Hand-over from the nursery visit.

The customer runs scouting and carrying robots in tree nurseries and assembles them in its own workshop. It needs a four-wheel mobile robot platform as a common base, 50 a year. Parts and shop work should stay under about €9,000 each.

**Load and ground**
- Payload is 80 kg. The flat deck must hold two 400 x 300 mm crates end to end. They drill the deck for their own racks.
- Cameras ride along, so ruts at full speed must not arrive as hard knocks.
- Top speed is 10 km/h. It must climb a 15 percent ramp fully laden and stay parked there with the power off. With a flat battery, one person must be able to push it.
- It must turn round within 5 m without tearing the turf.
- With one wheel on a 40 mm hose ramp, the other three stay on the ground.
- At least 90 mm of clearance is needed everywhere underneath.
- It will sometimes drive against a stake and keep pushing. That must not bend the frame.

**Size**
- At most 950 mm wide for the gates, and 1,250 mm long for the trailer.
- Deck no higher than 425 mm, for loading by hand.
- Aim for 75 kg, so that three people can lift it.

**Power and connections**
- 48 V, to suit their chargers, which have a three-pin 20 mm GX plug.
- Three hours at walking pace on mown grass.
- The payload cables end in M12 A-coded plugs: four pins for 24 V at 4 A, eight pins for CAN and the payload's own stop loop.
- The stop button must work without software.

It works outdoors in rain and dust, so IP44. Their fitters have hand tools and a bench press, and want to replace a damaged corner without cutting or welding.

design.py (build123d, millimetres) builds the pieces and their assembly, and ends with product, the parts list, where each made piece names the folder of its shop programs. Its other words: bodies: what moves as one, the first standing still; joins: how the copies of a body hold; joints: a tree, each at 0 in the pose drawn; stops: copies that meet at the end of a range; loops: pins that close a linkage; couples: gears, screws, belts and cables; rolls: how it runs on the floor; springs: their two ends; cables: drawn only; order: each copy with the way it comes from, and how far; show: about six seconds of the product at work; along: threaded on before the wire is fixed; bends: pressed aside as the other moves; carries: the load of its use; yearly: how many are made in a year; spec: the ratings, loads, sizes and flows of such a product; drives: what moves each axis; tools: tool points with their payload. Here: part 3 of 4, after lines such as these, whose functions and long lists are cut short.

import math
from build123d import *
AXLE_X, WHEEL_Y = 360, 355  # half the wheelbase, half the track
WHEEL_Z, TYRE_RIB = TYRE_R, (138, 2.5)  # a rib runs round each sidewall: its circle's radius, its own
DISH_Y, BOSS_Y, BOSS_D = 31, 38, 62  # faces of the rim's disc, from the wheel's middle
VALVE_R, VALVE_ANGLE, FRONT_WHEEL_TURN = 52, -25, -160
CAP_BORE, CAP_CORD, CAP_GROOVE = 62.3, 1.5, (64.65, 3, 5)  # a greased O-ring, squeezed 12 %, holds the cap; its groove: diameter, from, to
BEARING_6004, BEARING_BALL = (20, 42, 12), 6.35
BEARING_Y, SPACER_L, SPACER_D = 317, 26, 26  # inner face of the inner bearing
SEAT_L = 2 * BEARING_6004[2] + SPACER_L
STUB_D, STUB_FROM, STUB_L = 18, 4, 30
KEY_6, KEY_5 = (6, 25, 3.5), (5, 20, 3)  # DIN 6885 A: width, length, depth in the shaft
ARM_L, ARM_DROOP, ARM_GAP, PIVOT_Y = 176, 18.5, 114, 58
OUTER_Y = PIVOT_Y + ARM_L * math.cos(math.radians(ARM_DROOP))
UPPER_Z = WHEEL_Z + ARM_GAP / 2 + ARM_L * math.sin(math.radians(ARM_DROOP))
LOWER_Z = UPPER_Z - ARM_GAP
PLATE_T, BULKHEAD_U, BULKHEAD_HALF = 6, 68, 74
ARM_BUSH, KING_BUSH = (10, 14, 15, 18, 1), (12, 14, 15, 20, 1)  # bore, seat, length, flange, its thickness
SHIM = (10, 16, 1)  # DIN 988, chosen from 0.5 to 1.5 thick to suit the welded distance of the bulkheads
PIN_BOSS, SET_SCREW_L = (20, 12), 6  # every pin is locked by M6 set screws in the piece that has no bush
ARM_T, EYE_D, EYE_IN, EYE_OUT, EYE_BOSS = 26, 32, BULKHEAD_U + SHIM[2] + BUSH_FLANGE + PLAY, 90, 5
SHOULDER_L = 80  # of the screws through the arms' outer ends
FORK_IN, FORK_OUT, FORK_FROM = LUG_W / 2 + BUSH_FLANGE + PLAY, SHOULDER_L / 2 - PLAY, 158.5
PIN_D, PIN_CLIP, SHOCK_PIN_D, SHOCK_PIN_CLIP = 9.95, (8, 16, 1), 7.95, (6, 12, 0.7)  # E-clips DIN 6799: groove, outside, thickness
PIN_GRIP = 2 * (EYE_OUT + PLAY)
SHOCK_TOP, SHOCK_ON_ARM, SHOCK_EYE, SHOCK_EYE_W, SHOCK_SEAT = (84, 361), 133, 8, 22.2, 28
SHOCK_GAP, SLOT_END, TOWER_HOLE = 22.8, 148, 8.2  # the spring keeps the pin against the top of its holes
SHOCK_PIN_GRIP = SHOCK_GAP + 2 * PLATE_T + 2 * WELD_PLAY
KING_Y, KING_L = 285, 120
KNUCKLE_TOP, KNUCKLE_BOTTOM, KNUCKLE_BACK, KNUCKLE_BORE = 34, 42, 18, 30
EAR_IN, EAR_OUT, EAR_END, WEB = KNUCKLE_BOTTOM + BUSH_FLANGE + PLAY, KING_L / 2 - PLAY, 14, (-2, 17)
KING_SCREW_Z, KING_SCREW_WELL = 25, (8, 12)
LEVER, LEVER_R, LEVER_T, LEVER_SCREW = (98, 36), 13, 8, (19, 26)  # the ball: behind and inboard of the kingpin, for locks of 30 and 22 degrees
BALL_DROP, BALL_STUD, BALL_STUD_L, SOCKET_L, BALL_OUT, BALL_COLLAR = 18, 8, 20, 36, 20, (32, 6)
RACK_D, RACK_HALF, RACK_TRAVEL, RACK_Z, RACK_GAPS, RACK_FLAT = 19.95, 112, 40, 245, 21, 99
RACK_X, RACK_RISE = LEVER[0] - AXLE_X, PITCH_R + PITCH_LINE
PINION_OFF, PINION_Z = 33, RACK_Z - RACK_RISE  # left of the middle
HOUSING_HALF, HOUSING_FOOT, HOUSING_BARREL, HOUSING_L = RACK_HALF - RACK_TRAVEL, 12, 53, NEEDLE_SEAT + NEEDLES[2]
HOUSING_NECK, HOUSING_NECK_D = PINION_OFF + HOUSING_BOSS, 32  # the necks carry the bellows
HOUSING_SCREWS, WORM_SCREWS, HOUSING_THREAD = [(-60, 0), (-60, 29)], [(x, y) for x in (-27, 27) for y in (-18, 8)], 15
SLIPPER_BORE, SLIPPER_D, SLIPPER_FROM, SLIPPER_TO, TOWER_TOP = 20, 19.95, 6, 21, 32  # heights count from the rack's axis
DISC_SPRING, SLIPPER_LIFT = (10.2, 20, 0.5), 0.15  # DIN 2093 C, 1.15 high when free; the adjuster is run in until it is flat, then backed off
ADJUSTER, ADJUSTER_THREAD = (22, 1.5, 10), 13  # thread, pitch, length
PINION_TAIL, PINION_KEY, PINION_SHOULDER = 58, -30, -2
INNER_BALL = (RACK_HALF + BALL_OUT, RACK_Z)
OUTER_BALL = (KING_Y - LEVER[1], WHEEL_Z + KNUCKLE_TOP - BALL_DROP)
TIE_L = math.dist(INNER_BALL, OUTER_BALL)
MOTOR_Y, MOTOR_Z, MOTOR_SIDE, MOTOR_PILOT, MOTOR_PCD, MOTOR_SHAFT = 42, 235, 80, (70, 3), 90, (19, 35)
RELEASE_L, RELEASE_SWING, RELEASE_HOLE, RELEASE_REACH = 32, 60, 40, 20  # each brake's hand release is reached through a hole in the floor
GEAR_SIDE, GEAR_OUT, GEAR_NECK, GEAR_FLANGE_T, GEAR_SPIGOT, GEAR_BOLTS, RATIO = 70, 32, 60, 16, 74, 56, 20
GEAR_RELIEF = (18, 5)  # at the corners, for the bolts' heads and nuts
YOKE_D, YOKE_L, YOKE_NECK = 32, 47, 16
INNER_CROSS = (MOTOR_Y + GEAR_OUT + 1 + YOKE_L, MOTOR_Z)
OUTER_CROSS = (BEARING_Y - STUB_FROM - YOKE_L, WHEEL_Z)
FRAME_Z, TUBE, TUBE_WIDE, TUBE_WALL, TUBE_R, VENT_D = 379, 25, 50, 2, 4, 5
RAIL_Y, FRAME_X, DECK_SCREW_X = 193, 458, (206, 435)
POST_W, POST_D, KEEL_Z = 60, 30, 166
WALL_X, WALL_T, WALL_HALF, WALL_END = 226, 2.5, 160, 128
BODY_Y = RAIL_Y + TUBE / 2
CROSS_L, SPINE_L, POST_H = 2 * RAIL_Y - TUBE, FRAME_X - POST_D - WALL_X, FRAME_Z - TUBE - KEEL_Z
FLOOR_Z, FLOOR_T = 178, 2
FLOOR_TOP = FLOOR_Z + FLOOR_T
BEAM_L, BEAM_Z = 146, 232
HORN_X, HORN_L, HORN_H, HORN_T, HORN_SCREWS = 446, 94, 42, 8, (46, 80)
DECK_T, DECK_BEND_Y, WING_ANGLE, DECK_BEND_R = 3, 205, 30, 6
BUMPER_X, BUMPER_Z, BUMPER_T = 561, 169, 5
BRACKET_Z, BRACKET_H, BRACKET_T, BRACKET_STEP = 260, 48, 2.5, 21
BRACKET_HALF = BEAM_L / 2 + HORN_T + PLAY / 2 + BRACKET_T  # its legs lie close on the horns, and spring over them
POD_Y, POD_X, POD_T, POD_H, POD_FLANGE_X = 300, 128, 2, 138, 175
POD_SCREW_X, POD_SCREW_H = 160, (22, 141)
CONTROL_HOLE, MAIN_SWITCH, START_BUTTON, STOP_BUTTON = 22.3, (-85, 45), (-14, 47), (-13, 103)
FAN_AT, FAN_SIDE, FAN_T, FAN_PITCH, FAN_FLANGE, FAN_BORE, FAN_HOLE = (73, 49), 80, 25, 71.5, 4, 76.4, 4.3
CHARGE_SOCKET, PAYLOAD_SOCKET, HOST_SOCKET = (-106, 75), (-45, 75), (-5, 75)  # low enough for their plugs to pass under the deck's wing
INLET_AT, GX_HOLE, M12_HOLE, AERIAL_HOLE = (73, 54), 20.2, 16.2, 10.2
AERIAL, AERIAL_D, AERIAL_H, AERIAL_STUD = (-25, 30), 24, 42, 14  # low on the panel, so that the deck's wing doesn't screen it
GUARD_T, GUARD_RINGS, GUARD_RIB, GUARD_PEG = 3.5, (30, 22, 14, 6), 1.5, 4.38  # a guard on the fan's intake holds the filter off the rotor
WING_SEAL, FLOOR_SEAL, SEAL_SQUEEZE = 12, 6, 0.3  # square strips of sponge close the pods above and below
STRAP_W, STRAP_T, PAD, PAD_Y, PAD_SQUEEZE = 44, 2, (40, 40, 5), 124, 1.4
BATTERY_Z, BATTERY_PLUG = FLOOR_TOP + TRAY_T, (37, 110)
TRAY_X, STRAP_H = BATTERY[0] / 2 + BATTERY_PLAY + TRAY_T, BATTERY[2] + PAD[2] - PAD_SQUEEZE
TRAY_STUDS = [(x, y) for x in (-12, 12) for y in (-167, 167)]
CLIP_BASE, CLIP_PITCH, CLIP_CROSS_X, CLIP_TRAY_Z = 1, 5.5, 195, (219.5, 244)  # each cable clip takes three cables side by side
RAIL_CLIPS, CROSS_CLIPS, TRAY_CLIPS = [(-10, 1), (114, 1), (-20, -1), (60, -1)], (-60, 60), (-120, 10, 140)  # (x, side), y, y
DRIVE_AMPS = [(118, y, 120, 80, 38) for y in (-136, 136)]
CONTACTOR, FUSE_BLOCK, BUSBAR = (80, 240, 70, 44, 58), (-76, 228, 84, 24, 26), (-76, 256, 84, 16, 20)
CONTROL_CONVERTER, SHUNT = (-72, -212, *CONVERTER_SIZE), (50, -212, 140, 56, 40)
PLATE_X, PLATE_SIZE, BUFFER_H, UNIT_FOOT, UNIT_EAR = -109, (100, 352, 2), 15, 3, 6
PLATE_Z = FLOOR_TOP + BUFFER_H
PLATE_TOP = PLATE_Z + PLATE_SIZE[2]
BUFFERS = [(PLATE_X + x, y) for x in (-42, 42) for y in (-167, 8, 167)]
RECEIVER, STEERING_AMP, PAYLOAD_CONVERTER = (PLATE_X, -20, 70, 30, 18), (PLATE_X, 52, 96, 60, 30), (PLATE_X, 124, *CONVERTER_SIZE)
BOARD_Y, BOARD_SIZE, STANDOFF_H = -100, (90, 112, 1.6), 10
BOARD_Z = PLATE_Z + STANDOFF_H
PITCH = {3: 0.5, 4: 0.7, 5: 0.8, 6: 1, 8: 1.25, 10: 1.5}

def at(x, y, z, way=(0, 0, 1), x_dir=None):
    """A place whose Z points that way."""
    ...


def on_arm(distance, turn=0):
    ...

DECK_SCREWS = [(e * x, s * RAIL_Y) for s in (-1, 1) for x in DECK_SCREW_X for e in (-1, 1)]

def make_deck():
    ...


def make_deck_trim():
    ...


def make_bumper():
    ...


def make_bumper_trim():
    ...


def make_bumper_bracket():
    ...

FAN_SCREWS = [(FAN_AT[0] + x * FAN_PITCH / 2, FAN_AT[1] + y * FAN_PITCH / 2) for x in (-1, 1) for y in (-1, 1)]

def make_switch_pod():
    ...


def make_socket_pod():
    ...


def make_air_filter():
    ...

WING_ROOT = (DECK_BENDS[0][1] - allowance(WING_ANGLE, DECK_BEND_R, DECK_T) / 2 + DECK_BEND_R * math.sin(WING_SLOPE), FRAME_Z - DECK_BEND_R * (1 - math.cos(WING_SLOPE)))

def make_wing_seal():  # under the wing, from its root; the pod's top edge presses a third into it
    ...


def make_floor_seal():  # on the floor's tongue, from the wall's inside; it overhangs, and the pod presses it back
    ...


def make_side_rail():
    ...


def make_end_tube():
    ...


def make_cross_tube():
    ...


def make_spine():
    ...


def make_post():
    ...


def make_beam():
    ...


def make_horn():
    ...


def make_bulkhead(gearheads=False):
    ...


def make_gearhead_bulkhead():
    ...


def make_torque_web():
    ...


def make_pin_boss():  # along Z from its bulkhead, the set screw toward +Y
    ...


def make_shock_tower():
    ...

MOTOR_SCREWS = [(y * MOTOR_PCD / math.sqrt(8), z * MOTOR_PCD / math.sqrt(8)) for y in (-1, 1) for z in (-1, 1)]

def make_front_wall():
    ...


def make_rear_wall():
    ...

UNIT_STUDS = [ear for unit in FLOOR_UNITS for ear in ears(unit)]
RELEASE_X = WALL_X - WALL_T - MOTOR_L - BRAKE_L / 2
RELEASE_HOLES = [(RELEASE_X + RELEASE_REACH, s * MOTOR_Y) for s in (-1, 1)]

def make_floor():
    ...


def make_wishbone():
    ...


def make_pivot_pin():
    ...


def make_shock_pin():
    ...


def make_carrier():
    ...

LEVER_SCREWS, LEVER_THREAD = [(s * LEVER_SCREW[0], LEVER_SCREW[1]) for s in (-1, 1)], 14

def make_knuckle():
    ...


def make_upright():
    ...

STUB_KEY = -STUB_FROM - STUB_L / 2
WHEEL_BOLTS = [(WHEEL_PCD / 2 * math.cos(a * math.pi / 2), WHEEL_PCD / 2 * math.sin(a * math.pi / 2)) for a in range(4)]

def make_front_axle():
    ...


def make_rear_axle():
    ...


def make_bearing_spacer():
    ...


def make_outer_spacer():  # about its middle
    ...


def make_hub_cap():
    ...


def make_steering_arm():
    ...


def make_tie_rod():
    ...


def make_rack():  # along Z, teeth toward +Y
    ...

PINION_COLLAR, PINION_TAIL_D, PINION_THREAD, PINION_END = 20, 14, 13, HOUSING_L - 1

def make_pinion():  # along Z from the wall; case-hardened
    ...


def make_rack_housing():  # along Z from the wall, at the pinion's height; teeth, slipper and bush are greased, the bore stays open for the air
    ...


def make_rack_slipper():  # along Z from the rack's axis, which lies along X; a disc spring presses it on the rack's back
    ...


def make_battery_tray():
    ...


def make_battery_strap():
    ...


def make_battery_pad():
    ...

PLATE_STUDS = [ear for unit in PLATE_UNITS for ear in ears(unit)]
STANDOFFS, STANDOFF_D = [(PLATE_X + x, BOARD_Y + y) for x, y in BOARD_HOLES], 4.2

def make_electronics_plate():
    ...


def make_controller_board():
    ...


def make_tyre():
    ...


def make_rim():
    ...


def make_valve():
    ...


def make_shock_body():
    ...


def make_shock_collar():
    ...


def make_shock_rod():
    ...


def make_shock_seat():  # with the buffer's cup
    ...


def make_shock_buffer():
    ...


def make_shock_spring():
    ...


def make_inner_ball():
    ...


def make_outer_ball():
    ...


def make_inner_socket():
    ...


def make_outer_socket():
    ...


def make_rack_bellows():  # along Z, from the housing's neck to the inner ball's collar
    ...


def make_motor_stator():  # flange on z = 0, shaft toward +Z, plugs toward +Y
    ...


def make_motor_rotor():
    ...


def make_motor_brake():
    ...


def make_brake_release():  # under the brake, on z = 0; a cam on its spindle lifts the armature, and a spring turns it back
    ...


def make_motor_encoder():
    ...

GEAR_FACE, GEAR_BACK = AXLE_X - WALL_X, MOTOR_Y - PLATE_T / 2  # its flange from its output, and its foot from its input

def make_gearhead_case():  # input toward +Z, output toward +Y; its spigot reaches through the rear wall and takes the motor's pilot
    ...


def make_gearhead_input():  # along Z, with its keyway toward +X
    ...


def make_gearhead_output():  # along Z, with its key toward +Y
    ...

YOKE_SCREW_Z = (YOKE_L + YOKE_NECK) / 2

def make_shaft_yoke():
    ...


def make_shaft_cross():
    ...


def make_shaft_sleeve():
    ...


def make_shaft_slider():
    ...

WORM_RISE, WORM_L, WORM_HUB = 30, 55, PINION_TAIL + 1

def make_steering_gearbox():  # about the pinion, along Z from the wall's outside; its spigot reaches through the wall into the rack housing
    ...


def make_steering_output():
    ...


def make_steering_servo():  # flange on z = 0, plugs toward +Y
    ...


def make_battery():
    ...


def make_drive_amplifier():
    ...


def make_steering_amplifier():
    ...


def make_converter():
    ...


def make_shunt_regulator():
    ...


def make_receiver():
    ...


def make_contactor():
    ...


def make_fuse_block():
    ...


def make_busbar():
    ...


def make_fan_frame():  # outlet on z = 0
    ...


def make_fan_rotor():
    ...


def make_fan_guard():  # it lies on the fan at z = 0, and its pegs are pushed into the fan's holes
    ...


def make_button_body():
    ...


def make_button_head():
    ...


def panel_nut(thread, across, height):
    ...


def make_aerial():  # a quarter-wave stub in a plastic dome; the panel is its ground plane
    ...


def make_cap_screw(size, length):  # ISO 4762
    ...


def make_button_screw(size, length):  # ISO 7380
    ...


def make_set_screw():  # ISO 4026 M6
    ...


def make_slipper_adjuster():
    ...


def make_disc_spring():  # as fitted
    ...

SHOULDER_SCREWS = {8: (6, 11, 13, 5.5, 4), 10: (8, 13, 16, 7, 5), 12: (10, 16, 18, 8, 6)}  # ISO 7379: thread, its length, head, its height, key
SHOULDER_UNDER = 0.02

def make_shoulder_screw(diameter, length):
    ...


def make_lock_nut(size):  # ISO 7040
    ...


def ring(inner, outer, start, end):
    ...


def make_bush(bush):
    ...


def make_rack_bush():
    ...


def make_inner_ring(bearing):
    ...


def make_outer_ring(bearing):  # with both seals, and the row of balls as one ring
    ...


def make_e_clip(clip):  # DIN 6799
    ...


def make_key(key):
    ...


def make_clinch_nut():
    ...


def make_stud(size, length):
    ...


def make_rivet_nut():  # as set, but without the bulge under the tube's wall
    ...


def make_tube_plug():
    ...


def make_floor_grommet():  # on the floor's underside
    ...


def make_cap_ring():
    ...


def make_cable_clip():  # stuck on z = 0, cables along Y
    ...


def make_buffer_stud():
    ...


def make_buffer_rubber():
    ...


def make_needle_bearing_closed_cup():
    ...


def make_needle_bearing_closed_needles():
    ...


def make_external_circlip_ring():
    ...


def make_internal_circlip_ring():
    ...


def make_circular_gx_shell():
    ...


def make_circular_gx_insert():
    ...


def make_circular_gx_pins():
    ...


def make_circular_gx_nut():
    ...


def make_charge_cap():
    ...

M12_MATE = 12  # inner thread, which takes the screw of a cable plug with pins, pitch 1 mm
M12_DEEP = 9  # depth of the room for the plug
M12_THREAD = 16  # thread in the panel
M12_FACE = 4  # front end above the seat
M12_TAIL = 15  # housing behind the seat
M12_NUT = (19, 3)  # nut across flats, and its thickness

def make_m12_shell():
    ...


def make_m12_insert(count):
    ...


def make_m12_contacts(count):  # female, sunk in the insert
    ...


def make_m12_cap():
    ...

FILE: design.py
EMERGENCY_STOP_D = 22  # threaded body in the hole
EMERGENCY_STOP_COLLAR = 29.5  # collar diameter
EMERGENCY_STOP_COLLAR_H = 11  # collar height
EMERGENCY_STOP_HEAD = 40  # mushroom head diameter
EMERGENCY_STOP_HEAD_H = 19  # head height
EMERGENCY_STOP_RISE = 39  # head's top above the panel, without a key
EMERGENCY_STOP_TRAVEL = 5  # travel to the latch
EMERGENCY_STOP_KEY_D = 0  # lock barrel in the head, 0 for twist release
EMERGENCY_STOP_PANEL = 2  # panel thickness that it is drawn for
EMERGENCY_STOP_MAX_PANEL = 5  # thickest panel
EMERGENCY_STOP_NUT = 29  # fixing ring diameter
EMERGENCY_STOP_NUT_H = 6  # fixing ring height
EMERGENCY_STOP_DEEP = 47  # depth behind the panel's front, without solder tabs
EMERGENCY_STOP_BLOCK_W = 10  # width of one contact block
EMERGENCY_STOP_BLOCK_L = 38  # length of the contact blocks
EMERGENCY_STOP_BLOCKS = 2  # contact blocks side by side
EMERGENCY_STOP_SCREW = 5.5  # head of a terminal screw, turned from behind (0: solder tabs)
EMERGENCY_STOP_TERM_W = 0  # solder tab's width (0: screw terminals)
EMERGENCY_STOP_TERM_T = 0  # solder tab's thickness
EMERGENCY_STOP_TERM_L = 0  # solder tab's length


def make_emergency_stop_body():
    with BuildPart() as body:
        Cylinder(EMERGENCY_STOP_COLLAR / 2, EMERGENCY_STOP_COLLAR_H, align=(Align.CENTER, Align.CENTER, Align.MIN))
        fillet(body.edges().group_by(Axis.Z)[-1], 1.2)
        Cylinder(EMERGENCY_STOP_D / 2, EMERGENCY_STOP_MAX_PANEL + EMERGENCY_STOP_NUT_H + 2, rotation=(180, 0, 0), align=(Align.CENTER, Align.CENTER, Align.MIN))
        with Locations((0, 0, EMERGENCY_STOP_COLLAR_H)):
            Cylinder(0.41 * EMERGENCY_STOP_D + 0.15, 2 * EMERGENCY_STOP_TRAVEL + 2, mode=Mode.SUBTRACT)  # the head's stem slides here
    return body.part


def make_emergency_stop_head():
    with BuildPart() as head:
        with Locations((0, 0, EMERGENCY_STOP_RISE - EMERGENCY_STOP_HEAD_H / 2)):
            Cylinder(EMERGENCY_STOP_HEAD / 2, EMERGENCY_STOP_HEAD_H)
        fillet(head.edges().group_by(Axis.Z)[-1], 0.5 * EMERGENCY_STOP_HEAD_H)
        fillet(head.edges().group_by(Axis.Z)[0], 1.5)
        with Locations((0, 0, EMERGENCY_STOP_COLLAR_H - 0.8)):
            Cylinder(0.41 * EMERGENCY_STOP_D, EMERGENCY_STOP_RISE - EMERGENCY_STOP_COLLAR_H - 2, align=(Align.CENTER, Align.CENTER, Align.MIN))
        if EMERGENCY_STOP_KEY_D:
            with Locations((0, 0, EMERGENCY_STOP_RISE - 1)):
                Cylinder(EMERGENCY_STOP_KEY_D / 2, 5, align=(Align.CENTER, Align.CENTER, Align.MIN))
            with Locations((0, 0, EMERGENCY_STOP_RISE + 4)):
                Box(2, 0.55 * EMERGENCY_STOP_KEY_D, 6, mode=Mode.SUBTRACT)  # keyway
        else:
            with BuildSketch(Plane.XY.offset(EMERGENCY_STOP_RISE)):  # arrows that show the way to turn
                for a in (0, 120, 240):
                    SlotArc(CenterArc((0, 0), 0.19 * EMERGENCY_STOP_HEAD, a, 60), 0.035 * EMERGENCY_STOP_HEAD)
                    with Locations(Location((0.19 * EMERGENCY_STOP_HEAD * math.cos(math.radians(a)), 0.19 * EMERGENCY_STOP_HEAD * math.sin(math.radians(a)), 0), (0, 0, a + 30))):
                        RegularPolygon(0.07 * EMERGENCY_STOP_HEAD, 3)
            extrude(amount=-0.7, mode=Mode.SUBTRACT)
    return head.part


def make_emergency_stop_nut():
    with BuildPart() as nut:
        with Locations((0, 0, -EMERGENCY_STOP_PANEL - EMERGENCY_STOP_NUT_H / 2)):
            Cylinder(EMERGENCY_STOP_NUT / 2, EMERGENCY_STOP_NUT_H)
            with PolarLocations(EMERGENCY_STOP_NUT / 2, 12):
                Cylinder(0.05 * EMERGENCY_STOP_NUT, EMERGENCY_STOP_NUT_H, mode=Mode.SUBTRACT)
            Cylinder(EMERGENCY_STOP_D / 2, EMERGENCY_STOP_NUT_H, mode=Mode.SUBTRACT)
    return nut.part


def make_emergency_stop_contacts():
    top = -EMERGENCY_STOP_MAX_PANEL - EMERGENCY_STOP_NUT_H - 2
    with BuildPart() as contacts:
        with Locations((0, 0, top - 3)):
            Box(EMERGENCY_STOP_COLLAR, EMERGENCY_STOP_COLLAR, 6)  # coupling on the body's end
        fillet(contacts.edges().filter_by(Axis.Z), 2)
        with Locations((0, 0, (top - 6 - EMERGENCY_STOP_DEEP) / 2)):
            with GridLocations(EMERGENCY_STOP_BLOCK_W, 0, EMERGENCY_STOP_BLOCKS, 1):
                Box(EMERGENCY_STOP_BLOCK_W - 0.3, EMERGENCY_STOP_BLOCK_L, EMERGENCY_STOP_DEEP + top - 6)
        if EMERGENCY_STOP_SCREW:
            with GridLocations(EMERGENCY_STOP_BLOCK_W, EMERGENCY_STOP_BLOCK_L, EMERGENCY_STOP_BLOCKS, 2):
                with Locations((0, 0, 8 - EMERGENCY_STOP_DEEP)):
                    Box(4.5, 12, 4.5, mode=Mode.SUBTRACT)  # the wire goes in at the block's end
            with GridLocations(EMERGENCY_STOP_BLOCK_W, EMERGENCY_STOP_BLOCK_L - 10, EMERGENCY_STOP_BLOCKS, 2):
                with Locations((0, 0, -EMERGENCY_STOP_DEEP)):
                    Cylinder(EMERGENCY_STOP_SCREW / 2 + 0.5, 6, mode=Mode.SUBTRACT)
                with Locations((0, 0, 2.2 - EMERGENCY_STOP_DEEP)):
                    Cylinder(EMERGENCY_STOP_SCREW / 2, 2.4)  # terminal screw, sunk
                with Locations((0, 0, 1 - EMERGENCY_STOP_DEEP)):
                    Box(EMERGENCY_STOP_SCREW, 1, 1.6, mode=Mode.SUBTRACT)
        else:
            with Locations((0, 0, -EMERGENCY_STOP_DEEP - EMERGENCY_STOP_TERM_L / 2)):
                with GridLocations(EMERGENCY_STOP_BLOCK_W, EMERGENCY_STOP_BLOCK_L - 1.6 * EMERGENCY_STOP_TERM_W, EMERGENCY_STOP_BLOCKS, 2):
                    Box(EMERGENCY_STOP_TERM_W, EMERGENCY_STOP_TERM_T, EMERGENCY_STOP_TERM_L)
    return contacts.part


# Where the pieces go. A corner is (end, side): end -1 is the front, side -1 the left.

CORNERS = [(-1, -1), (-1, 1), (1, -1), (1, 1)]
FRONT, REAR, BOTH = CORNERS[:2], CORNERS[2:], (-1, 1)
CORNER_NAMES = ["left front", "right front", "left rear", "right rear"]
TUBE_Z = FRAME_Z - TUBE / 2


def spot(e, s, y, z, u=0):
    return e * (AXLE_X + u), s * y, z


def corner(e, s, y, z):
    """Y points outboard, Z up."""
    return Pos(*spot(e, s, y, z)) * Rot(0, 0, 90 - s * 90)


def along_x(e, s, place, u, way=1):
    """Z points along x, away from the middle of the robot if way is 1."""
    return at(*spot(e, s, *place, u), (e * way, 0, 0))


def on_bulkhead(e, s, place, k):
    """On the inner face of a bulkhead; Y points up at the upper pins and down at the lower."""
    return at(*spot(e, s, *place, k * (BULKHEAD_U - PLATE_T)), (-e * k, 0, 0), (0, -e * k * (1 if place[1] == UPPER_Z else -1), 0))


def hub(e, s, y, way=1):
    return at(*spot(e, s, y, WHEEL_Z), (0, s * way, 0), (1, 0, 0)) * Rot(0, 0, FRONT_WHEEL_TURN * way * (e < 0))


def slope(s, start, end):
    """The direction from one (y, z) to another, on that side."""
    return tuple(Vector(0, s * (end[0] - start[0]), end[1] - start[1]).normalized())


def shock(e, s):
    return at(*spot(e, s, *SHOCK_TOP), slope(s, SHOCK_TOP, on_arm(SHOCK_ON_ARM)))


def end_of(e):
    """The front end as drawn, or turned round to be the rear."""
    return Rot(0, 0, 90 + e * 90)


def pod(s, place=(0, 0), z=0, way=1):
    """On a pod's panel: z counts outward from its inner face."""
    return at(0, s * (POD_Y - POD_T), FLOOR_Z, (0, s, 0), (-s, 0, 0)) * Pos(*place, z) * Rot(0, 90 - way * 90, 0)


def motor(s):
    return at(WALL_X - WALL_T, s * MOTOR_Y, MOTOR_Z, (1, 0, 0))


def gearhead(s):
    return at(AXLE_X, s * MOTOR_Y, MOTOR_Z, (-1, 0, 0), (0, 0, s))


def cross(s, place, way):
    return at(*spot(1, s, *place), way, (1, 0, 0))


def on_tie_rod(s, distance, way=1):
    """Z runs along the tie rod, outboard; distance counts from the inner ball."""
    return at(RACK_X, s * INNER_BALL[0], RACK_Z, slope(s, INNER_BALL, OUTER_BALL)) * Pos(0, 0, distance) * Rot(90 - way * 90, 0, 0)


INNER_PIVOTS = [(e, s, (PIVOT_Y, z)) for e, s in CORNERS for z in (UPPER_Z, LOWER_Z)]
OUTER_PIVOTS = [(e, s, (OUTER_Y, WHEEL_Z + k * ARM_GAP / 2)) for e, s in CORNERS for k in (1, -1)]
STEERING = at(-WALL_X, 0, PINION_Z, (-1, 0, 0), (0, -1, 0))
GEARMOTOR = STEERING * Pos(PINION_OFF, 0)
PINION, SLIPPER = GEARMOTOR * Rot(0, 0, 90), at(RACK_X, -PINION_OFF, RACK_Z, x_dir=(0, 1, 0))
PIN_BOSSES = [on_bulkhead(e, s, p, k) for e, s, p in INNER_PIVOTS for k in BOTH]
WEB_BOLTS = [(AXLE_X + x * GEAR_BOLTS / 2, MOTOR_Z + z * GEAR_BOLTS / 2) for x in BOTH for z in BOTH]
M12_SOCKETS = (PAYLOAD_SOCKET, HOST_SOCKET)
BUMPER = at(-BUMPER_X, 0, BUMPER_Z, (1, 0, 0))
BULKHEAD_X = (AXLE_X + BULKHEAD_U - PLATE_T, AXLE_X - BULKHEAD_U)  # the faces toward the middle of the robot
SHAFT_WAYS = {s: slope(s, INNER_CROSS, OUTER_CROSS) for s in BOTH}
BUTTONS = (MAIN_SWITCH, START_BUTTON)
CLIPS = [*[at(x, s * RAIL_Y, FRAME_Z - TUBE, (0, 0, -1), (0, 1, 0)) for x, s in RAIL_CLIPS], *[at(CLIP_CROSS_X, y, FRAME_Z - TUBE, (0, 0, -1)) for y in CROSS_CLIPS],
         *[at(-TRAY_X, y, z, (-1, 0, 0), (0, 0, 1)) for z in CLIP_TRAY_Z for y in TRAY_CLIPS]]

if __name__ == "__main__":
    side_rail, end_tube, cross_tube, spine, post, beam, horn = make_side_rail(), make_end_tube(), make_cross_tube(), make_spine(), make_post(), make_beam(), make_horn()
    bulkhead, shock_tower, pin_boss, tube_plug, rivet_nut = make_bulkhead(), make_shock_tower(), make_pin_boss(), make_tube_plug(), make_rivet_nut()
    bumper, bumper_trim, bumper_bracket = make_bumper(), make_bumper_trim(), make_bumper_bracket()
    wishbone, pivot_pin, shock_pin, carrier, knuckle, upright = make_wishbone(), make_pivot_pin(), make_shock_pin(), make_carrier(), make_knuckle(), make_upright()

    arm_bush, king_bush, shim, shock_buffer = make_bush(ARM_BUSH), make_bush(KING_BUSH), ring(SHIM[0] + 0.06, SHIM[1], 0, SHIM[2]), make_shock_buffer()
    shock_body, shock_collar, shock_rod, shock_seat, shock_spring = make_shock_body(), make_shock_collar(), make_shock_rod(), make_shock_seat(), make_shock_spring()
    front_axle, rear_axle, spacer, outer_spacer = make_front_axle(), make_rear_axle(), make_bearing_spacer(), make_outer_spacer()
    tyre, rim, valve, hub_cap, cap_ring = make_tyre(), make_rim(), make_valve(), make_hub_cap(), make_cap_ring()
    wheel_inner, wheel_outer = make_inner_ring(BEARING_6004), make_outer_ring(BEARING_6004)
    bore_circlip, shaft_circlip = make_internal_circlip_ring(), make_external_circlip_ring()
    steering_arm, tie_rod, bellows = make_steering_arm(), make_tie_rod(), make_rack_bellows()
    inner_ball, inner_socket, outer_ball, outer_socket = make_inner_ball(), make_inner_socket(), make_outer_ball(), make_outer_socket()
    stator, rotor, brake, encoder, release = make_motor_stator(), make_motor_rotor(), make_motor_brake(), make_motor_encoder(), make_brake_release()
    gear_case, gear_input, gear_output = make_gearhead_case(), make_gearhead_input(), make_gearhead_output()
    yoke, spider, sleeve, slider, axle_key = make_shaft_yoke(), make_shaft_cross(), make_shaft_sleeve(), make_shaft_slider(), make_key(KEY_6)
    amplifier, converter, button_body, button_head = make_drive_amplifier(), make_converter(), make_button_body(), make_button_head()
    m12_shell, m12_nut, m12_cap, battery_pad, cable_clip = make_m12_shell(), panel_nut(M12_THREAD, *M12_NUT), make_m12_cap(), make_battery_pad(), make_cable_clip()
    air_filter, wing_seal, floor_seal, floor_grommet = make_air_filter(), make_wing_seal(), make_floor_seal(), make_floor_grommet()
    buffer_stud, buffer_rubber, standoff, pin_washer = make_buffer_stud(), make_buffer_rubber(), ring(3, STANDOFF_D, 0, STANDOFF_H), ring(6.4, 18, 0, 1.6)
    pin_clip, shock_clip, button_nut, jam_nut = make_e_clip(PIN_CLIP), make_e_clip(SHOCK_PIN_CLIP), panel_nut(22, 25, 4), panel_nut(10, 16, 5)
    m4_nut, m5_nut, m6_nut, m8_nut, m10_nut = [make_lock_nut(size) for size in (4, 5, 6, 8, 10)]
    m8_washer, m10_washer = ring(8.4, 16, 0, 1.6), ring(10.5, 20, 0, 2)
    m5_clinch, m4_stud, m5_stud, lock_screw = make_clinch_nut(), make_stud(4, 12), make_stud(5, 15), make_set_screw()
    deck_screw, pin_screw, pod_screw, bracket_screw, fan_screw, board_screw = [make_button_screw(*size) for size in ((6, 16), (6, 12), (5, 8), (8, 12), (4, 12), (3, 6))]
    housing_screw, motor_screw, worm_screw, web_bolt, wheel_bolt, lever_screw = [make_cap_screw(*size) for size in ((6, 12), (6, 25), (6, 70), (6, 150), (8, 16), (8, 20))]
    pivot_screw, shock_screw, kingpin = make_shoulder_screw(10, SHOULDER_L), make_shoulder_screw(8, SHOULDER_L), make_shoulder_screw(12, KING_L)

    assembly = Compound(children=[
        Pos(0, 0, FLOOR_Z) * make_floor(),  # Floor-1
        at(-WALL_X, 0, FLOOR_Z, (1, 0, 0)) * make_front_wall(),  # Front wall-1
        at(WALL_X, 0, FLOOR_Z, (-1, 0, 0), (0, -1, 0)) * make_rear_wall(),  # Rear wall-1
        *[Pos(0, s * RAIL_Y, TUBE_Z) * side_rail for s in BOTH],  # Side rail
        *[Pos(e * DECK_SCREW_X[0], 0, TUBE_Z) * Rot(0, 0, 90) * cross_tube for e in BOTH],  # Cross tube
        *[Pos(e * (FRAME_X - TUBE / 2), 0, TUBE_Z) * Rot(0, 0, -e * 90) * end_tube for e in BOTH],  # End tube
        *[Pos(e * (x - SPINE_L / 2), 0, z) * spine for x, z in ((FRAME_X - TUBE, TUBE_Z), (FRAME_X - POST_D, KEEL_Z + TUBE / 2)) for e in BOTH],  # Spine
        *[Pos(e * (FRAME_X - POST_D / 2), 0, KEEL_Z + POST_H / 2) * Rot(0, 90, 0) * post for e in BOTH],  # Post
        *[end_of(e) * at(-x - PLATE_T, 0, KEEL_Z, (1, 0, 0)) * bulkhead for e, x in ((-1, BULKHEAD_X[0]), (1, BULKHEAD_X[0]), (-1, BULKHEAD_X[1]))],  # Bulkhead
        at(BULKHEAD_X[1], 0, KEEL_Z, (1, 0, 0)) * make_gearhead_bulkhead(),  # Gearhead bulkhead-1
        *[at(e * AXLE_X + x, 0, SHOCK_TOP[1], (1, 0, 0)) * shock_tower for e in BOTH for x in (SHOCK_GAP / 2, -SHOCK_GAP / 2 - PLATE_T)],  # Shock tower
        *[Pos(e * (FRAME_X + TUBE / 2), 0, BEAM_Z) * Rot(0, 0, 90) * beam for e in BOTH],  # Beam
        *[at(e * HORN_X, s * BEAM_L / 2, BEAM_Z, (0, s, 0), (e, 0, 0)) * horn for e, s in CORNERS],  # Horn
        at(AXLE_X, PLATE_T / 2, MOTOR_Z, (0, -1, 0)) * make_torque_web(),  # Torque web-1
        *[place * pin_boss for place in PIN_BOSSES],  # Pin boss
        *[at(e * FRAME_X, s * RAIL_Y, TUBE_Z, (e, 0, 0)) * tube_plug for e, s in CORNERS],  # Tube plug
        *[Pos(x, y, FRAME_Z) * rivet_nut for x, y in DECK_SCREWS],  # Rivet nut
        *[at(e * POD_SCREW_X, s * (BODY_Y - WALL_T), FLOOR_Z + h, (0, -s, 0)) * m5_clinch for s in BOTH for e in BOTH for h in POD_SCREW_H],  # M5 clinch nut
        *[Pos(x, y, FLOOR_Z) * m5_stud for x, y in TRAY_STUDS],  # M5 stud
        *[Pos(x, y, z) * m4_stud for z, places in ((FLOOR_Z, UNIT_STUDS), (PLATE_Z, PLATE_STUDS)) for x, y in places],  # M4 stud

        *[corner(e, s, *p) * Rot(-ARM_DROOP, 0, 0) * wishbone for e, s, p in INNER_PIVOTS],  # Wishbone
        *[along_x(e, s, p, k * u, -k) * arm_bush for (e, s, inner), (_, _, outer) in zip(INNER_PIVOTS, OUTER_PIVOTS) for p, u in ((inner, EYE_IN), (outer, FORK_IN)) for k in BOTH],  # Arm bush
        *[along_x(e, s, p, PIN_GRIP / 2, -1) * pivot_pin for e, s, p in INNER_PIVOTS],  # Pivot pin
        *[along_x(e, s, p, k * BULKHEAD_U, k) * shim for e, s, p in INNER_PIVOTS for k in BOTH],  # Arm shim
        *[place * at(0, PIN_D / 2 + SET_SCREW_L, PIN_BOSS[1] / 2, (0, 1, 0)) * lock_screw for place in PIN_BOSSES],  # Boss screw
        *[along_x(e, s, p, PIN_GRIP / 2) * pin_washer for e, s, p in INNER_PIVOTS],  # Pin washer
        *[along_x(e, s, p, PIN_GRIP / 2 + 1.6) * pin_screw for e, s, p in INNER_PIVOTS],  # Pin screw
        *[at(*spot(e, s, *p, -PIN_GRIP / 2), (-e, 0, 0), (0, 0, e * s)) * pin_clip for e, s, p in INNER_PIVOTS],  # Pin clip
        *[along_x(e, s, p, -SHOULDER_L / 2) * pivot_screw for e, s, p in OUTER_PIVOTS],  # Pivot screw
        *[along_x(e, s, p, -SHOULDER_L / 2, -1) * m8_washer for e, s, p in OUTER_PIVOTS],  # Pivot washer
        *[along_x(e, s, p, -SHOULDER_L / 2 - 1.6, -1) * m8_nut for e, s, p in OUTER_PIVOTS],  # Pivot nut
        *[at(*spot(e, s, OUTER_Y, WHEEL_Z + k * (ARM_GAP / 2 + ARM_BUSH[0] / 2 - SHOULDER_UNDER + SET_SCREW_L)), (0, 0, k)) * lock_screw for e, s in CORNERS for k in (1, -1)],  # Lug screw
        *[shock(e, s) * shock_body for e, s in CORNERS],  # Shock body
        *[shock(e, s) * shock_collar for e, s in CORNERS],  # Shock collar
        *[shock(e, s) * shock_rod for e, s in CORNERS],  # Shock rod
        *[shock(e, s) * shock_seat for e, s in CORNERS],  # Shock seat
        *[shock(e, s) * shock_buffer for e, s in CORNERS],  # Shock buffer
        *[shock(e, s) * Pos(0, 0, SHOCK_SEAT) * shock_spring for e, s in CORNERS],  # Shock spring
        *[along_x(e, s, SHOCK_TOP, SHOCK_PIN_GRIP / 2, -1) * shock_pin for e, s in CORNERS],  # Shock pin
        *[at(*spot(e, s, *SHOCK_TOP, -SHOCK_PIN_GRIP / 2), (-e, 0, 0), (0, -e, 0)) * shock_clip for e, s in CORNERS],  # Shock clip
        *[along_x(e, s, on_arm(SHOCK_ON_ARM), -SHOULDER_L / 2) * shock_screw for e, s in CORNERS],  # Shock screw
        *[along_x(e, s, on_arm(SHOCK_ON_ARM), -SHOULDER_L / 2, -1) * m6_nut for e, s in CORNERS],  # Shock nut

        *[corner(e, s, KING_Y, WHEEL_Z) * carrier for e, s in FRONT],  # Carrier
        *[corner(e, s, KING_Y, WHEEL_Z) * knuckle for e, s in FRONT],  # Knuckle
        *[corner(e, s, KING_Y, WHEEL_Z) * upright for e, s in REAR],  # Upright
        *[at(*spot(e, s, KING_Y, WHEEL_Z + k * EAR_IN), (0, 0, -k)) * king_bush for e, s in FRONT for k in (1, -1)],  # Kingpin bush
        *[at(*spot(e, s, KING_Y, WHEEL_Z - KING_L / 2)) * kingpin for e, s in FRONT],  # Kingpin
        *[at(*spot(e, s, KING_Y, WHEEL_Z - KING_L / 2), (0, 0, -1)) * m10_washer for e, s in FRONT],  # Kingpin washer
        *[at(*spot(e, s, KING_Y, WHEEL_Z - KING_L / 2 - 2), (0, 0, -1)) * m10_nut for e, s in FRONT],  # Kingpin nut
        *[corner(e, s, KING_Y, WHEEL_Z) * at(KING_BUSH[0] / 2 - SHOULDER_UNDER + SET_SCREW_L, 0, k * KING_SCREW_Z, (1, 0, 0)) * lock_screw for e, s in FRONT for k in BOTH],  # Knuckle screw
        *[at(*spot(e, s, KING_Y, WHEEL_Z + KNUCKLE_TOP + LEVER_T * (s < 0)), (0, 0, s)) * steering_arm for e, s in FRONT],  # Steering arm
        *[corner(e, s, KING_Y, WHEEL_Z) * Pos(x, y, KNUCKLE_TOP + LEVER_T) * lever_screw for e, s in FRONT for x, y in LEVER_SCREWS],  # Lever screw
        *[hub(e, s, BEARING_Y + y) * wheel_outer for e, s in CORNERS for y in (0, SEAT_L - BEARING_6004[2])],  # Wheel bearing outer ring
        *[hub(e, s, BEARING_Y + y) * wheel_inner for e, s in CORNERS for y in (0, SEAT_L - BEARING_6004[2])],  # Wheel bearing inner ring
        *[hub(e, s, BEARING_Y + BEARING_6004[2]) * spacer for e, s in CORNERS],  # Bearing spacer
        *[hub(e, s, BEARING_Y + SEAT_L / 2) * outer_spacer for e, s in CORNERS],  # Outer spacer
        *[hub(e, s, BEARING_Y + SEAT_L) * bore_circlip for e, s in CORNERS],  # Bore circlip
        *[hub(e, s, BEARING_Y, -1) * shaft_circlip for e, s in CORNERS],  # Shaft circlip
        *[hub(e, s, BEARING_Y) * front_axle for e, s in FRONT],  # Front axle
        *[hub(e, s, BEARING_Y) * rear_axle for e, s in REAR],  # Rear axle
        *[hub(e, s, WHEEL_Y) * tyre for e, s in CORNERS],  # Tyre
        *[hub(e, s, WHEEL_Y) * rim for e, s in CORNERS],  # Rim
        *[hub(e, s, WHEEL_Y + DISH_Y) * Rot(0, 0, VALVE_ANGLE) * Pos(VALVE_R, 0) * valve for e, s in CORNERS],  # Valve
        *[hub(e, s, WHEEL_Y + BOSS_Y) * Pos(x, y) * wheel_bolt for e, s in CORNERS for x, y in WHEEL_BOLTS],  # Wheel bolt
        *[hub(e, s, WHEEL_Y + DISH_Y) * hub_cap for e, s in CORNERS],  # Hub cap
        *[hub(e, s, WHEEL_Y + DISH_Y + sum(CAP_GROOVE[1:]) / 2) * cap_ring for e, s in CORNERS],  # Cap ring

        STEERING * make_rack_housing(),  # Rack housing-1
        at(RACK_X, HOUSING_HALF, RACK_Z, (0, 1, 0)) * make_rack_bush(),  # Rack bush-1
        at(RACK_X, 0, RACK_Z, (0, 1, 0)) * make_rack(),  # Rack-1
        *[at(RACK_X, s * HOUSING_NECK, RACK_Z, (0, s, 0)) * bellows for s in BOTH],  # Rack bellows
        PINION * make_pinion(),  # Pinion-1
        PINION * at(0, PINION_TAIL_D / 2 - KEY_5[2], PINION_KEY, (0, 1, 0), (0, 0, 1)) * make_key(KEY_5),  # Pinion key-1
        GEARMOTOR * at(0, 0, HOUSING_L, (0, 0, -1)) * make_needle_bearing_closed_cup(),  # Needle cup-1
        GEARMOTOR * at(0, 0, HOUSING_L, (0, 0, -1)) * make_needle_bearing_closed_needles(),  # Needle cage-1
        SLIPPER * make_rack_slipper(),  # Rack slipper-1
        SLIPPER * Pos(0, 0, SLIPPER_TO) * make_disc_spring(),  # Slipper spring-1
        SLIPPER * Pos(0, 0, SLIPPER_TO + DISC_SPRING[2] + SLIPPER_LIFT + ADJUSTER[2]) * make_slipper_adjuster(),  # Slipper adjuster-1
        GEARMOTOR * make_steering_gearbox(),  # Steering gearbox-1
        PINION * make_steering_output(),  # Steering output-1
        GEARMOTOR * at(0, 0, -WORM_HUB, (0, 0, -1)) * ring(6.4, 17, 0, 3),  # Pinion washer-1
        GEARMOTOR * at(0, 0, -WORM_HUB - 3, (0, 0, -1)) * pin_screw,  # Pinion screw-1
        GEARMOTOR * at(-36, WORM_RISE, -WALL_T - WORM_L / 2, (1, 0, 0), (0, 0, -1)) * make_steering_servo(),  # Steering servo-1
        *[STEERING * at(x, y, -WALL_T, (0, 0, -1)) * housing_screw for x, y in HOUSING_SCREWS],  # Housing screw
        *[GEARMOTOR * at(x, y, -WALL_T - WORM_L, (0, 0, -1)) * worm_screw for x, y in WORM_SCREWS],  # Gearbox screw
        *[at(RACK_X, s * INNER_BALL[0], RACK_Z, (0, -s, 0)) * inner_ball for s in BOTH],  # Inner ball
        *[on_tie_rod(s, 0, -1) * inner_socket for s in BOTH],  # Inner socket
        *[on_tie_rod(s, TIE_L / 2) * tie_rod for s in BOTH],  # Tie rod
        *[on_tie_rod(s, *place) * jam_nut for s in BOTH for place in ((SOCKET_L, 1), (TIE_L - SOCKET_L, -1))],  # Jam nut
        *[corner(-1, s, *OUTER_BALL) * Pos(s * LEVER[0], 0, 0) * Rot(-math.degrees(math.asin((RACK_Z - OUTER_BALL[1]) / TIE_L)), 0, -90) * outer_socket for s in BOTH],  # Outer socket
        *[Pos(RACK_X, s * OUTER_BALL[0], OUTER_BALL[1]) * outer_ball for s in BOTH],  # Outer ball
        *[Pos(RACK_X, s * OUTER_BALL[0], OUTER_BALL[1] + BALL_DROP + LEVER_T) * m8_nut for s in BOTH],  # Ball nut

        *[motor(s) * stator for s in BOTH],  # Motor stator
        *[motor(s) * rotor for s in BOTH],  # Motor rotor
        *[motor(s) * brake for s in BOTH],  # Motor brake
        *[motor(s) * encoder for s in BOTH],  # Motor encoder
        *[Pos(RELEASE_X, s * MOTOR_Y, MOTOR_Z - MOTOR_SIDE / 2) * Rot(0, 0, -RELEASE_SWING / 2) * release for s in BOTH],  # Brake release
        *[motor(s) * at(y, z, -9, (0, 0, -1)) * motor_screw for s in BOTH for y, z in MOTOR_SCREWS],  # Motor screw
        *[gearhead(s) * gear_case for s in BOTH],  # Gearhead case
        *[at(AXLE_X, s * MOTOR_Y, MOTOR_Z, (-1, 0, 0), (0, 0, 1)) * gear_input for s in BOTH],  # Gearhead input
        *[at(AXLE_X, s * MOTOR_Y, MOTOR_Z, (0, s, 0)) * gear_output for s in BOTH],  # Gearhead output
        *[at(x, GEAR_RELIEF[1] - MOTOR_Y - GEAR_OUT, z, (0, -1, 0)) * web_bolt for x, z in WEB_BOLTS],  # Gearhead bolt
        *[at(x, MOTOR_Y + GEAR_OUT - GEAR_RELIEF[1], z, (0, 1, 0)) * m6_nut for x, z in WEB_BOLTS],  # Gearhead nut
        *[place * yoke for s in BOTH for place in (cross(s, INNER_CROSS, (0, -s, 0)) * Rot(0, 0, 180), cross(s, OUTER_CROSS, (0, s, 0)))],  # Shaft yoke
        *[cross(s, place, SHAFT_WAYS[s]) * spider for s in BOTH for place in (INNER_CROSS, OUTER_CROSS)],  # Shaft cross
        *[cross(s, INNER_CROSS, SHAFT_WAYS[s]) * Rot(0, 0, 90) * sleeve for s in BOTH],  # Shaft sleeve
        *[cross(s, OUTER_CROSS, SHAFT_WAYS[s]) * Rot(180, 0, 90) * slider for s in BOTH],  # Shaft slider
        *[at(AXLE_X + k * (STUB_D / 2 + SET_SCREW_L), s * (place[0] + k * YOKE_SCREW_Z), place[1], (k, 0, 0)) * lock_screw for s in BOTH for k, place in ((-1, INNER_CROSS), (1, OUTER_CROSS))],  # Yoke screw
        *[hub(e, s, BEARING_Y) * at(0, STUB_D / 2 - KEY_6[2], STUB_KEY, (0, 1, 0), (0, 0, 1)) * axle_key for e, s in REAR],  # Axle key

        *[Pos(*unit[:2], FLOOR_TOP) * amplifier for unit in DRIVE_AMPS],  # Drive amplifier
        Pos(*CONTACTOR[:2], FLOOR_TOP) * make_contactor(),  # Contactor-1
        Pos(*FUSE_BLOCK[:2], FLOOR_TOP) * make_fuse_block(),  # Fuse block-1
        Pos(*BUSBAR[:2], FLOOR_TOP) * make_busbar(),  # Busbar-1
        Pos(*SHUNT[:2], FLOOR_TOP) * make_shunt_regulator(),  # Shunt regulator-1
        Pos(*CONTROL_CONVERTER[:2], FLOOR_TOP) * converter,  # Control converter-1
        *[Pos(x, y, z + UNIT_FOOT) * m4_nut for z, places in ((FLOOR_TOP, UNIT_STUDS), (PLATE_TOP, PLATE_STUDS)) for x, y in places],  # Unit nut
        Pos(0, 0, FLOOR_TOP) * make_battery_tray(),  # Battery tray-1
        Pos(0, 0, BATTERY_Z) * make_battery(),  # Battery-1
        *[Pos(0, s * PAD_Y, BATTERY_Z + STRAP_H - PAD[2]) * battery_pad for s in BOTH],  # Battery pad
        Pos(0, 0, BATTERY_Z + STRAP_H) * make_battery_strap(),  # Battery strap-1
        *[Pos(x, y, BATTERY_Z + STRAP_T) * m5_nut for x, y in TRAY_STUDS],  # Strap nut
        *[place * buffer_stud for x, y in BUFFERS for place in (at(x, y, FLOOR_TOP), at(x, y, PLATE_Z, (0, 0, -1)))],  # Buffer stud
        *[Pos(x, y, FLOOR_TOP) * buffer_rubber for x, y in BUFFERS],  # Buffer rubber
        *[place * m4_nut for x, y in BUFFERS for place in (at(x, y, FLOOR_Z, (0, 0, -1)), at(x, y, PLATE_TOP))],  # Buffer nut
        Pos(PLATE_X, 0, PLATE_Z) * make_electronics_plate(),  # Electronics plate-1
        *[Pos(x, y, PLATE_Z) * standoff for x, y in STANDOFFS],  # Standoff
        Pos(PLATE_X, BOARD_Y, BOARD_Z) * make_controller_board(),  # Controller board-1
        *[Pos(x, y, BOARD_Z + BOARD_SIZE[2]) * board_screw for x, y in STANDOFFS],  # Board screw
        Pos(*RECEIVER[:2], PLATE_TOP) * make_receiver(),  # Receiver-1
        Pos(*STEERING_AMP[:2], PLATE_TOP) * make_steering_amplifier(),  # Steering amplifier-1
        Pos(*PAYLOAD_CONVERTER[:2], PLATE_TOP) * converter,  # Payload converter-1
        *[place * cable_clip for place in CLIPS],  # Cable clip
        *[Pos(x, y, FLOOR_Z) * floor_grommet for x, y in RELEASE_HOLES],  # Floor grommet
        *[Pos(0, s * (BODY_Y - WALL_T), FLOOR_TOP) * Rot(0, 0, 90 - s * 90) * floor_seal for s in BOTH],  # Floor seal

        pod(-1) * make_switch_pod(),  # Switch pod-1
        pod(1) * make_socket_pod(),  # Socket pod-1
        *[at(e * POD_SCREW_X, s * (BODY_Y + POD_T), FLOOR_Z + h, (0, s, 0)) * pod_screw for s in BOTH for e in BOTH for h in POD_SCREW_H],  # Pod screw
        pod(-1, FAN_AT, way=-1) * make_fan_frame(),  # Fan frame-1
        pod(-1, FAN_AT, way=-1) * make_fan_rotor(),  # Fan rotor-1
        *[pod(-1, p, POD_T) * fan_screw for p in FAN_SCREWS],  # Fan screw
        *[pod(-1, p, -FAN_FLANGE, -1) * m4_nut for p in FAN_SCREWS],  # Fan nut
        pod(-1, STOP_BUTTON, POD_T) * make_emergency_stop_body(),  # Stop button body-1
        pod(-1, STOP_BUTTON, POD_T) * make_emergency_stop_head(),  # Stop button head-1
        pod(-1, STOP_BUTTON, POD_T) * make_emergency_stop_nut(),  # Stop button nut-1
        pod(-1, STOP_BUTTON, POD_T) * make_emergency_stop_contacts(),  # Stop button contacts-1
        pod(-1, MAIN_SWITCH, POD_T) * button_body,  # Main switch body-1
        pod(-1, MAIN_SWITCH, POD_T) * button_head,  # Main switch head-1
        pod(-1, START_BUTTON, POD_T) * button_body,  # Start button body-1
        pod(-1, START_BUTTON, POD_T) * button_head,  # Start button head-1
        *[pod(-1, p, way=-1) * button_nut for p in BUTTONS],  # Button nut
        pod(-1, FAN_AT, -FAN_T, -1) * make_fan_guard(),  # Fan guard-1
        pod(-1, FAN_AT, -FAN_T - GUARD_T, -1) * air_filter,  # Air filter-1
        pod(1, INLET_AT, way=-1) * air_filter,  # Air filter-2
        pod(1, CHARGE_SOCKET) * make_circular_gx_shell(),  # Charge socket-1
        pod(1, CHARGE_SOCKET) * make_circular_gx_insert(),  # Charge socket insert-1
        pod(1, CHARGE_SOCKET) * make_circular_gx_pins(),  # Charge socket pins-1
        pod(1, CHARGE_SOCKET) * make_circular_gx_nut(),  # Charge socket nut-1
        pod(1, CHARGE_SOCKET) * make_charge_cap(),  # Charge cap-1
        pod(1, PAYLOAD_SOCKET, POD_T) * m12_shell,  # Payload socket-1
        pod(1, PAYLOAD_SOCKET, POD_T) * make_m12_insert(4),  # Payload socket insert-1
        pod(1, PAYLOAD_SOCKET, POD_T) * make_m12_contacts(4),  # Payload socket contacts-1
        pod(1, PAYLOAD_SOCKET, POD_T) * m12_cap,  # Payload cap-1
        pod(1, HOST_SOCKET, POD_T) * m12_shell,  # Host socket-1
        pod(1, HOST_SOCKET, POD_T) * make_m12_insert(8),  # Host socket insert-1
        pod(1, HOST_SOCKET, POD_T) * make_m12_contacts(8),  # Host socket contacts-1
        pod(1, HOST_SOCKET, POD_T) * m12_cap,  # Host cap-1
        *[pod(1, p, way=-1) * m12_nut for p in M12_SOCKETS],  # Socket nut
        pod(1, AERIAL, POD_T) * make_aerial(),  # Aerial-1
        pod(1, AERIAL, way=-1) * panel_nut(10, 14, 3),  # Aerial nut-1

        *[end_of(e) * BUMPER * bumper for e in BOTH],  # Bumper
        *[end_of(e) * BUMPER * bumper_trim for e in BOTH],  # Bumper trim
        *[at(e * HORN_X, 0, BRACKET_Z - BRACKET_T, x_dir=(e, 0, 0)) * bumper_bracket for e in BOTH],  # Bumper bracket
        *[at(e * (HORN_X + x), s * BRACKET_HALF, BEAM_Z, (0, s, 0)) * bracket_screw for e, s in CORNERS for x in HORN_SCREWS],  # Bracket screw
        Pos(0, 0, FRAME_Z) * make_deck(),  # Deck-1
        Pos(0, 0, FRAME_Z) * make_deck_trim(),  # Deck trim-1
        *[Rot(0, 0, 90 - s * 90) * Pos(0, *WING_ROOT) * Rot(-WING_ANGLE, 0, 0) * wing_seal for s in BOTH],  # Wing seal
        *[Pos(x, y, FRAME_Z + DECK_T) * deck_screw for x, y in DECK_SCREWS],  # Deck screw
    ])


# The product

def copies(piece, *numbers):
    return [f"{piece}-{n}" for n in numbers]


def batch(piece, count, k=0):
    """The k-th run of so many copies of a piece."""
    return copies(piece, *range(k * count + 1, (k + 1) * count + 1))


def each(number, *pieces):
    return [f"{piece}-{number}" for piece in pieces]


def thread(size, start, end, male=False, pitch=None):
    return {"male": male, "d": size, "pitch": pitch or PITCH[size], "from": list(start), "to": list(end)}


def made(name, material, finish, *threads):
    return {name: {"folder": name.lower().replace(" ", "_"), "material": material, "finish": finish, **({"threads": list(threads)} if threads else {})}}


def bought(name, material, finish, grams, *threads):
    return {"bought": name, "material": material, "finish": finish, "grams": grams, **({"threads": list(threads)} if threads else {})}


def put(names, *way):
    """A step of assembly: from where it comes, as one or more moves out of its place."""
    names = [names] if isinstance(names, str) else names
    if len(way) > 1:
        return {"put": names, "path": [list(move) for move in way]}
    return {"put": names, "from": list(Vector(way[0]).normalized()), "travel": Vector(way[0]).length} if way else {"put": names}


def times(way, length):
    return tuple(Vector(way) * length)


PAINT, STEEL, PLATE_STEEL, SHEET_ALU, BAR_ALU = "#cfd4d4 paint", "mild steel S235", "structural steel S355", "aluminium 5052-H32", "aluminium 6061-T6"
WHEEL = "turf wheel 15 x 6.00-6, tubeless tyre on a 6 x 4.5 steel rim, 370 x 150 at most when inflated, 260 kg"
WHEEL_BEARING, NEEDLE_BEARING = "ball bearing 6004-2RS, 20 x 42 x 12, greased, two lip seals", "closed needle bearing BK1012, 10 x 14 x 12"
SHOCK = "coil-over shock absorber 150 mm, stroke 30, eyes 8 x 22.2, with bump and rebound buffers, progressive spring 70 to 100 N/mm, free length 95"

MOTOR = "brushless servo motor 48 V 600 W 3000 rpm 1.9 N m, flange 80, keyed shaft 19, with 24 V 4 N m spring brake, spring-return hand release and 1024-line encoder"
GEARHEAD = "right-angle planetary gearbox 70, 20:1, 50 N m, 90 N m peak, 150 N m in an emergency stop, keyed hollow input 19 for a motor of flange 80, with lip seals"
CARDAN = "telescopic Cardan shaft 32, bores 18 with keyway, sealed needle joints, 35 degrees, 100 N m"
SERVO = "worm gearbox 50:1, hollow shaft 14, with servo motor 48 V 100 W and multi-turn absolute encoder"
INNER_JOINT, OUTER_JOINT = "axial ball joint M10, sealed, 35 degrees", "tie rod end M10, stud M8, sealed, 30 degrees"
FAN, STOP = "axial fan 80 x 80 x 25, 24 V, 64 m3/h", "emergency stop button 22 mm, 40 mm head, twist release, 2 NC"
MAIN, START = "latching push button 22 mm, 30 mm head, 60 V 10 A, 1 NO", "momentary push button 22 mm, 30 mm head, 24 V, 1 NO"
BUFFER, STUB_AERIAL = "rubber buffer mount 15 x 15 M4, two studs 10 mm", "stub aerial 2.4 GHz, 24 x 42, stud M10 x 1"
CHARGE, CONVERTER = "GX aviation connector, 20 mm panel socket, 3 pins, 250 V, 10 A", "isolated DC converter 48 V to 24 V, 5 A, current-limited, fused at input and output"
BUSH_STUFF = "acetal (POM) with solid lubricant", "dark grey plastic"  # it keeps its bore in the wet


def shoulder(diameter, length, grams):
    size, tail = SHOULDER_SCREWS[diameter][:2]
    return bought(f"shoulder screw {diameter} x {length}, M{size}, ISO 7379, hardened stainless", "stainless steel 420", "stainless steel", grams, thread(size, (0, 0, -2.5), (0, 0, -tail), True))


def bush(sizes, grams):
    return bought("flanged plain bush %g x %g x %g, flange %g, plastic" % sizes[:4], *BUSH_STUFF, grams)


def m12_socket(name, count, rating, grams):
    unit = f"circular connector M12 A, female, {count} contacts, panel, front mount, {rating}"
    return {name: bought(unit, "brass, nickel plated", "nickel", 18, thread(M12_THREAD, (0, 0, -M12_TAIL), (0, 0, 0), True, 1.5), thread(M12_MATE, (0, 0, M12_FACE - M12_DEEP), (0, 0, M12_FACE), False, 1)),
            f"{name} insert": bought(unit, "pa66", "black plastic", 2), f"{name} contacts": bought(unit, "brass, gold plated", "gold", grams)}


def m12_cap_of(name):
    return bought(name, "pa66", "black plastic", 2.2, thread(M12_MATE, (0, 0, -M12_FACE), (0, 0, M12_FACE), True, 1))


def sponge(side, grams):
    return bought(f"self-adhesive sponge strip {side} x {side}, closed-cell EPDM, by the metre", "foam", "black foam", grams)


# Every screw that has no lock nut goes in with medium threadlocker.
pieces = {
    **made("Deck", SHEET_ALU, PAINT), **made("Bumper", PLATE_STEEL, PAINT), **made("Bumper bracket", STEEL, PAINT),
    **made("Switch pod", SHEET_ALU, PAINT), **made("Socket pod", SHEET_ALU, PAINT), **made("Air filter", "foam", "black foam"),
    **made("Floor", STEEL, PAINT), **made("Front wall", STEEL, PAINT), **made("Rear wall", STEEL, PAINT),
    **made("Side rail", STEEL, PAINT), **made("Cross tube", STEEL, PAINT), **made("End tube", STEEL, PAINT),
    **made("Spine", STEEL, PAINT), **made("Post", STEEL, PAINT), **made("Beam", STEEL, PAINT), **made("Pin boss", STEEL, PAINT), **made("Torque web", PLATE_STEEL, PAINT),
    **made("Bulkhead", PLATE_STEEL, PAINT), **made("Gearhead bulkhead", PLATE_STEEL, PAINT), **made("Shock tower", PLATE_STEEL, PAINT), **made("Horn", PLATE_STEEL, PAINT),
    **made("Wishbone", BAR_ALU, PAINT), **made("Carrier", BAR_ALU, PAINT), **made("Upright", BAR_ALU, PAINT), **made("Knuckle", "aluminium 7075-T6", "anodised aluminium"),
    **made("Pivot pin", "stainless steel 420", "stainless steel"), **made("Shock pin", "stainless steel 420", "stainless steel"),  # from quenched and tempered bar
    **made("Front axle", "alloy steel 42CrMo4", "zinc steel"), **made("Rear axle", "alloy steel 42CrMo4", "zinc steel"),
    **made("Bearing spacer", STEEL, "zinc steel"), **made("Outer spacer", BAR_ALU, "aluminium"), **made("Hub cap", BAR_ALU, "polished aluminium"),
    **made("Steering arm", PLATE_STEEL, "zinc steel"), **made("Tie rod", "stainless steel 303", "stainless steel"),
    **made("Rack", "alloy steel 42CrMo4", "bright steel"), **made("Pinion", "case-hardening steel 16MnCr5", "bright steel"),
    **made("Rack housing", BAR_ALU, "anodised aluminium"), **made("Rack slipper", "acetal (POM)", "white plastic"),
    **made("Battery tray", SHEET_ALU, "aluminium"), **made("Battery strap", "galvanised steel DX51D", "zinc steel"),
    **made("Battery pad", "foam", "black foam"),  # self-adhesive EPDM sponge
    **made("Electronics plate", SHEET_ALU, "aluminium"), **made("Controller board", "FR4", "green"),

    "Deck trim": bought("self-adhesive edge trim, U-section 9 x 6 for 3 mm sheet, by the metre", "soft PVC rubber", "#1f3c88 plastic", 115),
    "Bumper trim": bought("self-adhesive edge trim, U-section 9 x 8 for 5 mm sheet, by the metre", "soft PVC rubber", "#b81f28 plastic", 52),
    "Wing seal": sponge(WING_SEAL, 10), "Floor seal": sponge(FLOOR_SEAL, 2.3),
    "Floor grommet": bought("rubber blanking grommet for a hole of 40, with drain slit", "rubber EPDM", "black rubber", 6),
    "Tyre": bought(WHEEL, "rubber NR", "black rubber", 2200),
    "Rim": bought(WHEEL, "steel", "chrome", 1200),
    "Valve": bought(WHEEL, "rubber", "black rubber", 10),
    "Shock body": bought(SHOCK, "steel", "blackened steel", 130),
    "Shock collar": bought(SHOCK, "aluminium", "#a81820 paint", 15),
    "Shock rod": bought(SHOCK, "steel", "chrome", 90),
    "Shock seat": bought(SHOCK, "aluminium", "#a81820 paint", 24),
    "Shock spring": bought(SHOCK, "spring steel", "black paint", 200),
    "Shock buffer": bought(SHOCK, "polyurethane rubber, 90 shore a", "black rubber", 8),
    "Motor stator": bought(MOTOR, "aluminium, steel and copper", "black paint", 1500),
    "Motor rotor": bought(MOTOR, "steel", "bright steel", 650),
    "Motor brake": bought(MOTOR, "steel", "dark grey paint", 650),
    "Motor encoder": bought(MOTOR, "pa6", "black plastic", 90),
    "Brake release": bought(MOTOR, "steel", "zinc steel", 19),
    "Gearhead case": bought(GEARHEAD, "aluminium and steel", "dark grey paint", 1450, *[thread(6, (x, y, GEAR_FACE), (x, y, GEAR_FACE - GEAR_FLANGE_T)) for x, y in MOTOR_SCREWS]),
    "Gearhead input": bought(GEARHEAD, "steel", "bright steel", 290),
    "Gearhead output": bought(GEARHEAD, "steel", "bright steel", 480),
    "Shaft yoke": bought(CARDAN, "steel", "zinc steel", 150, thread(6, (YOKE_D / 2, 0, YOKE_SCREW_Z), (STUB_D / 2, 0, YOKE_SCREW_Z))),
    "Shaft cross": bought(CARDAN, "hardened steel", "bright steel", 35),
    "Shaft sleeve": bought(CARDAN, "steel", "zinc steel", 260),
    "Shaft slider": bought(CARDAN, "steel", "zinc steel", 240),
    "Steering gearbox": bought(SERVO, "aluminium", "grey paint", 800),
    "Steering output": bought(SERVO, "bronze and steel", "bronze", 300),
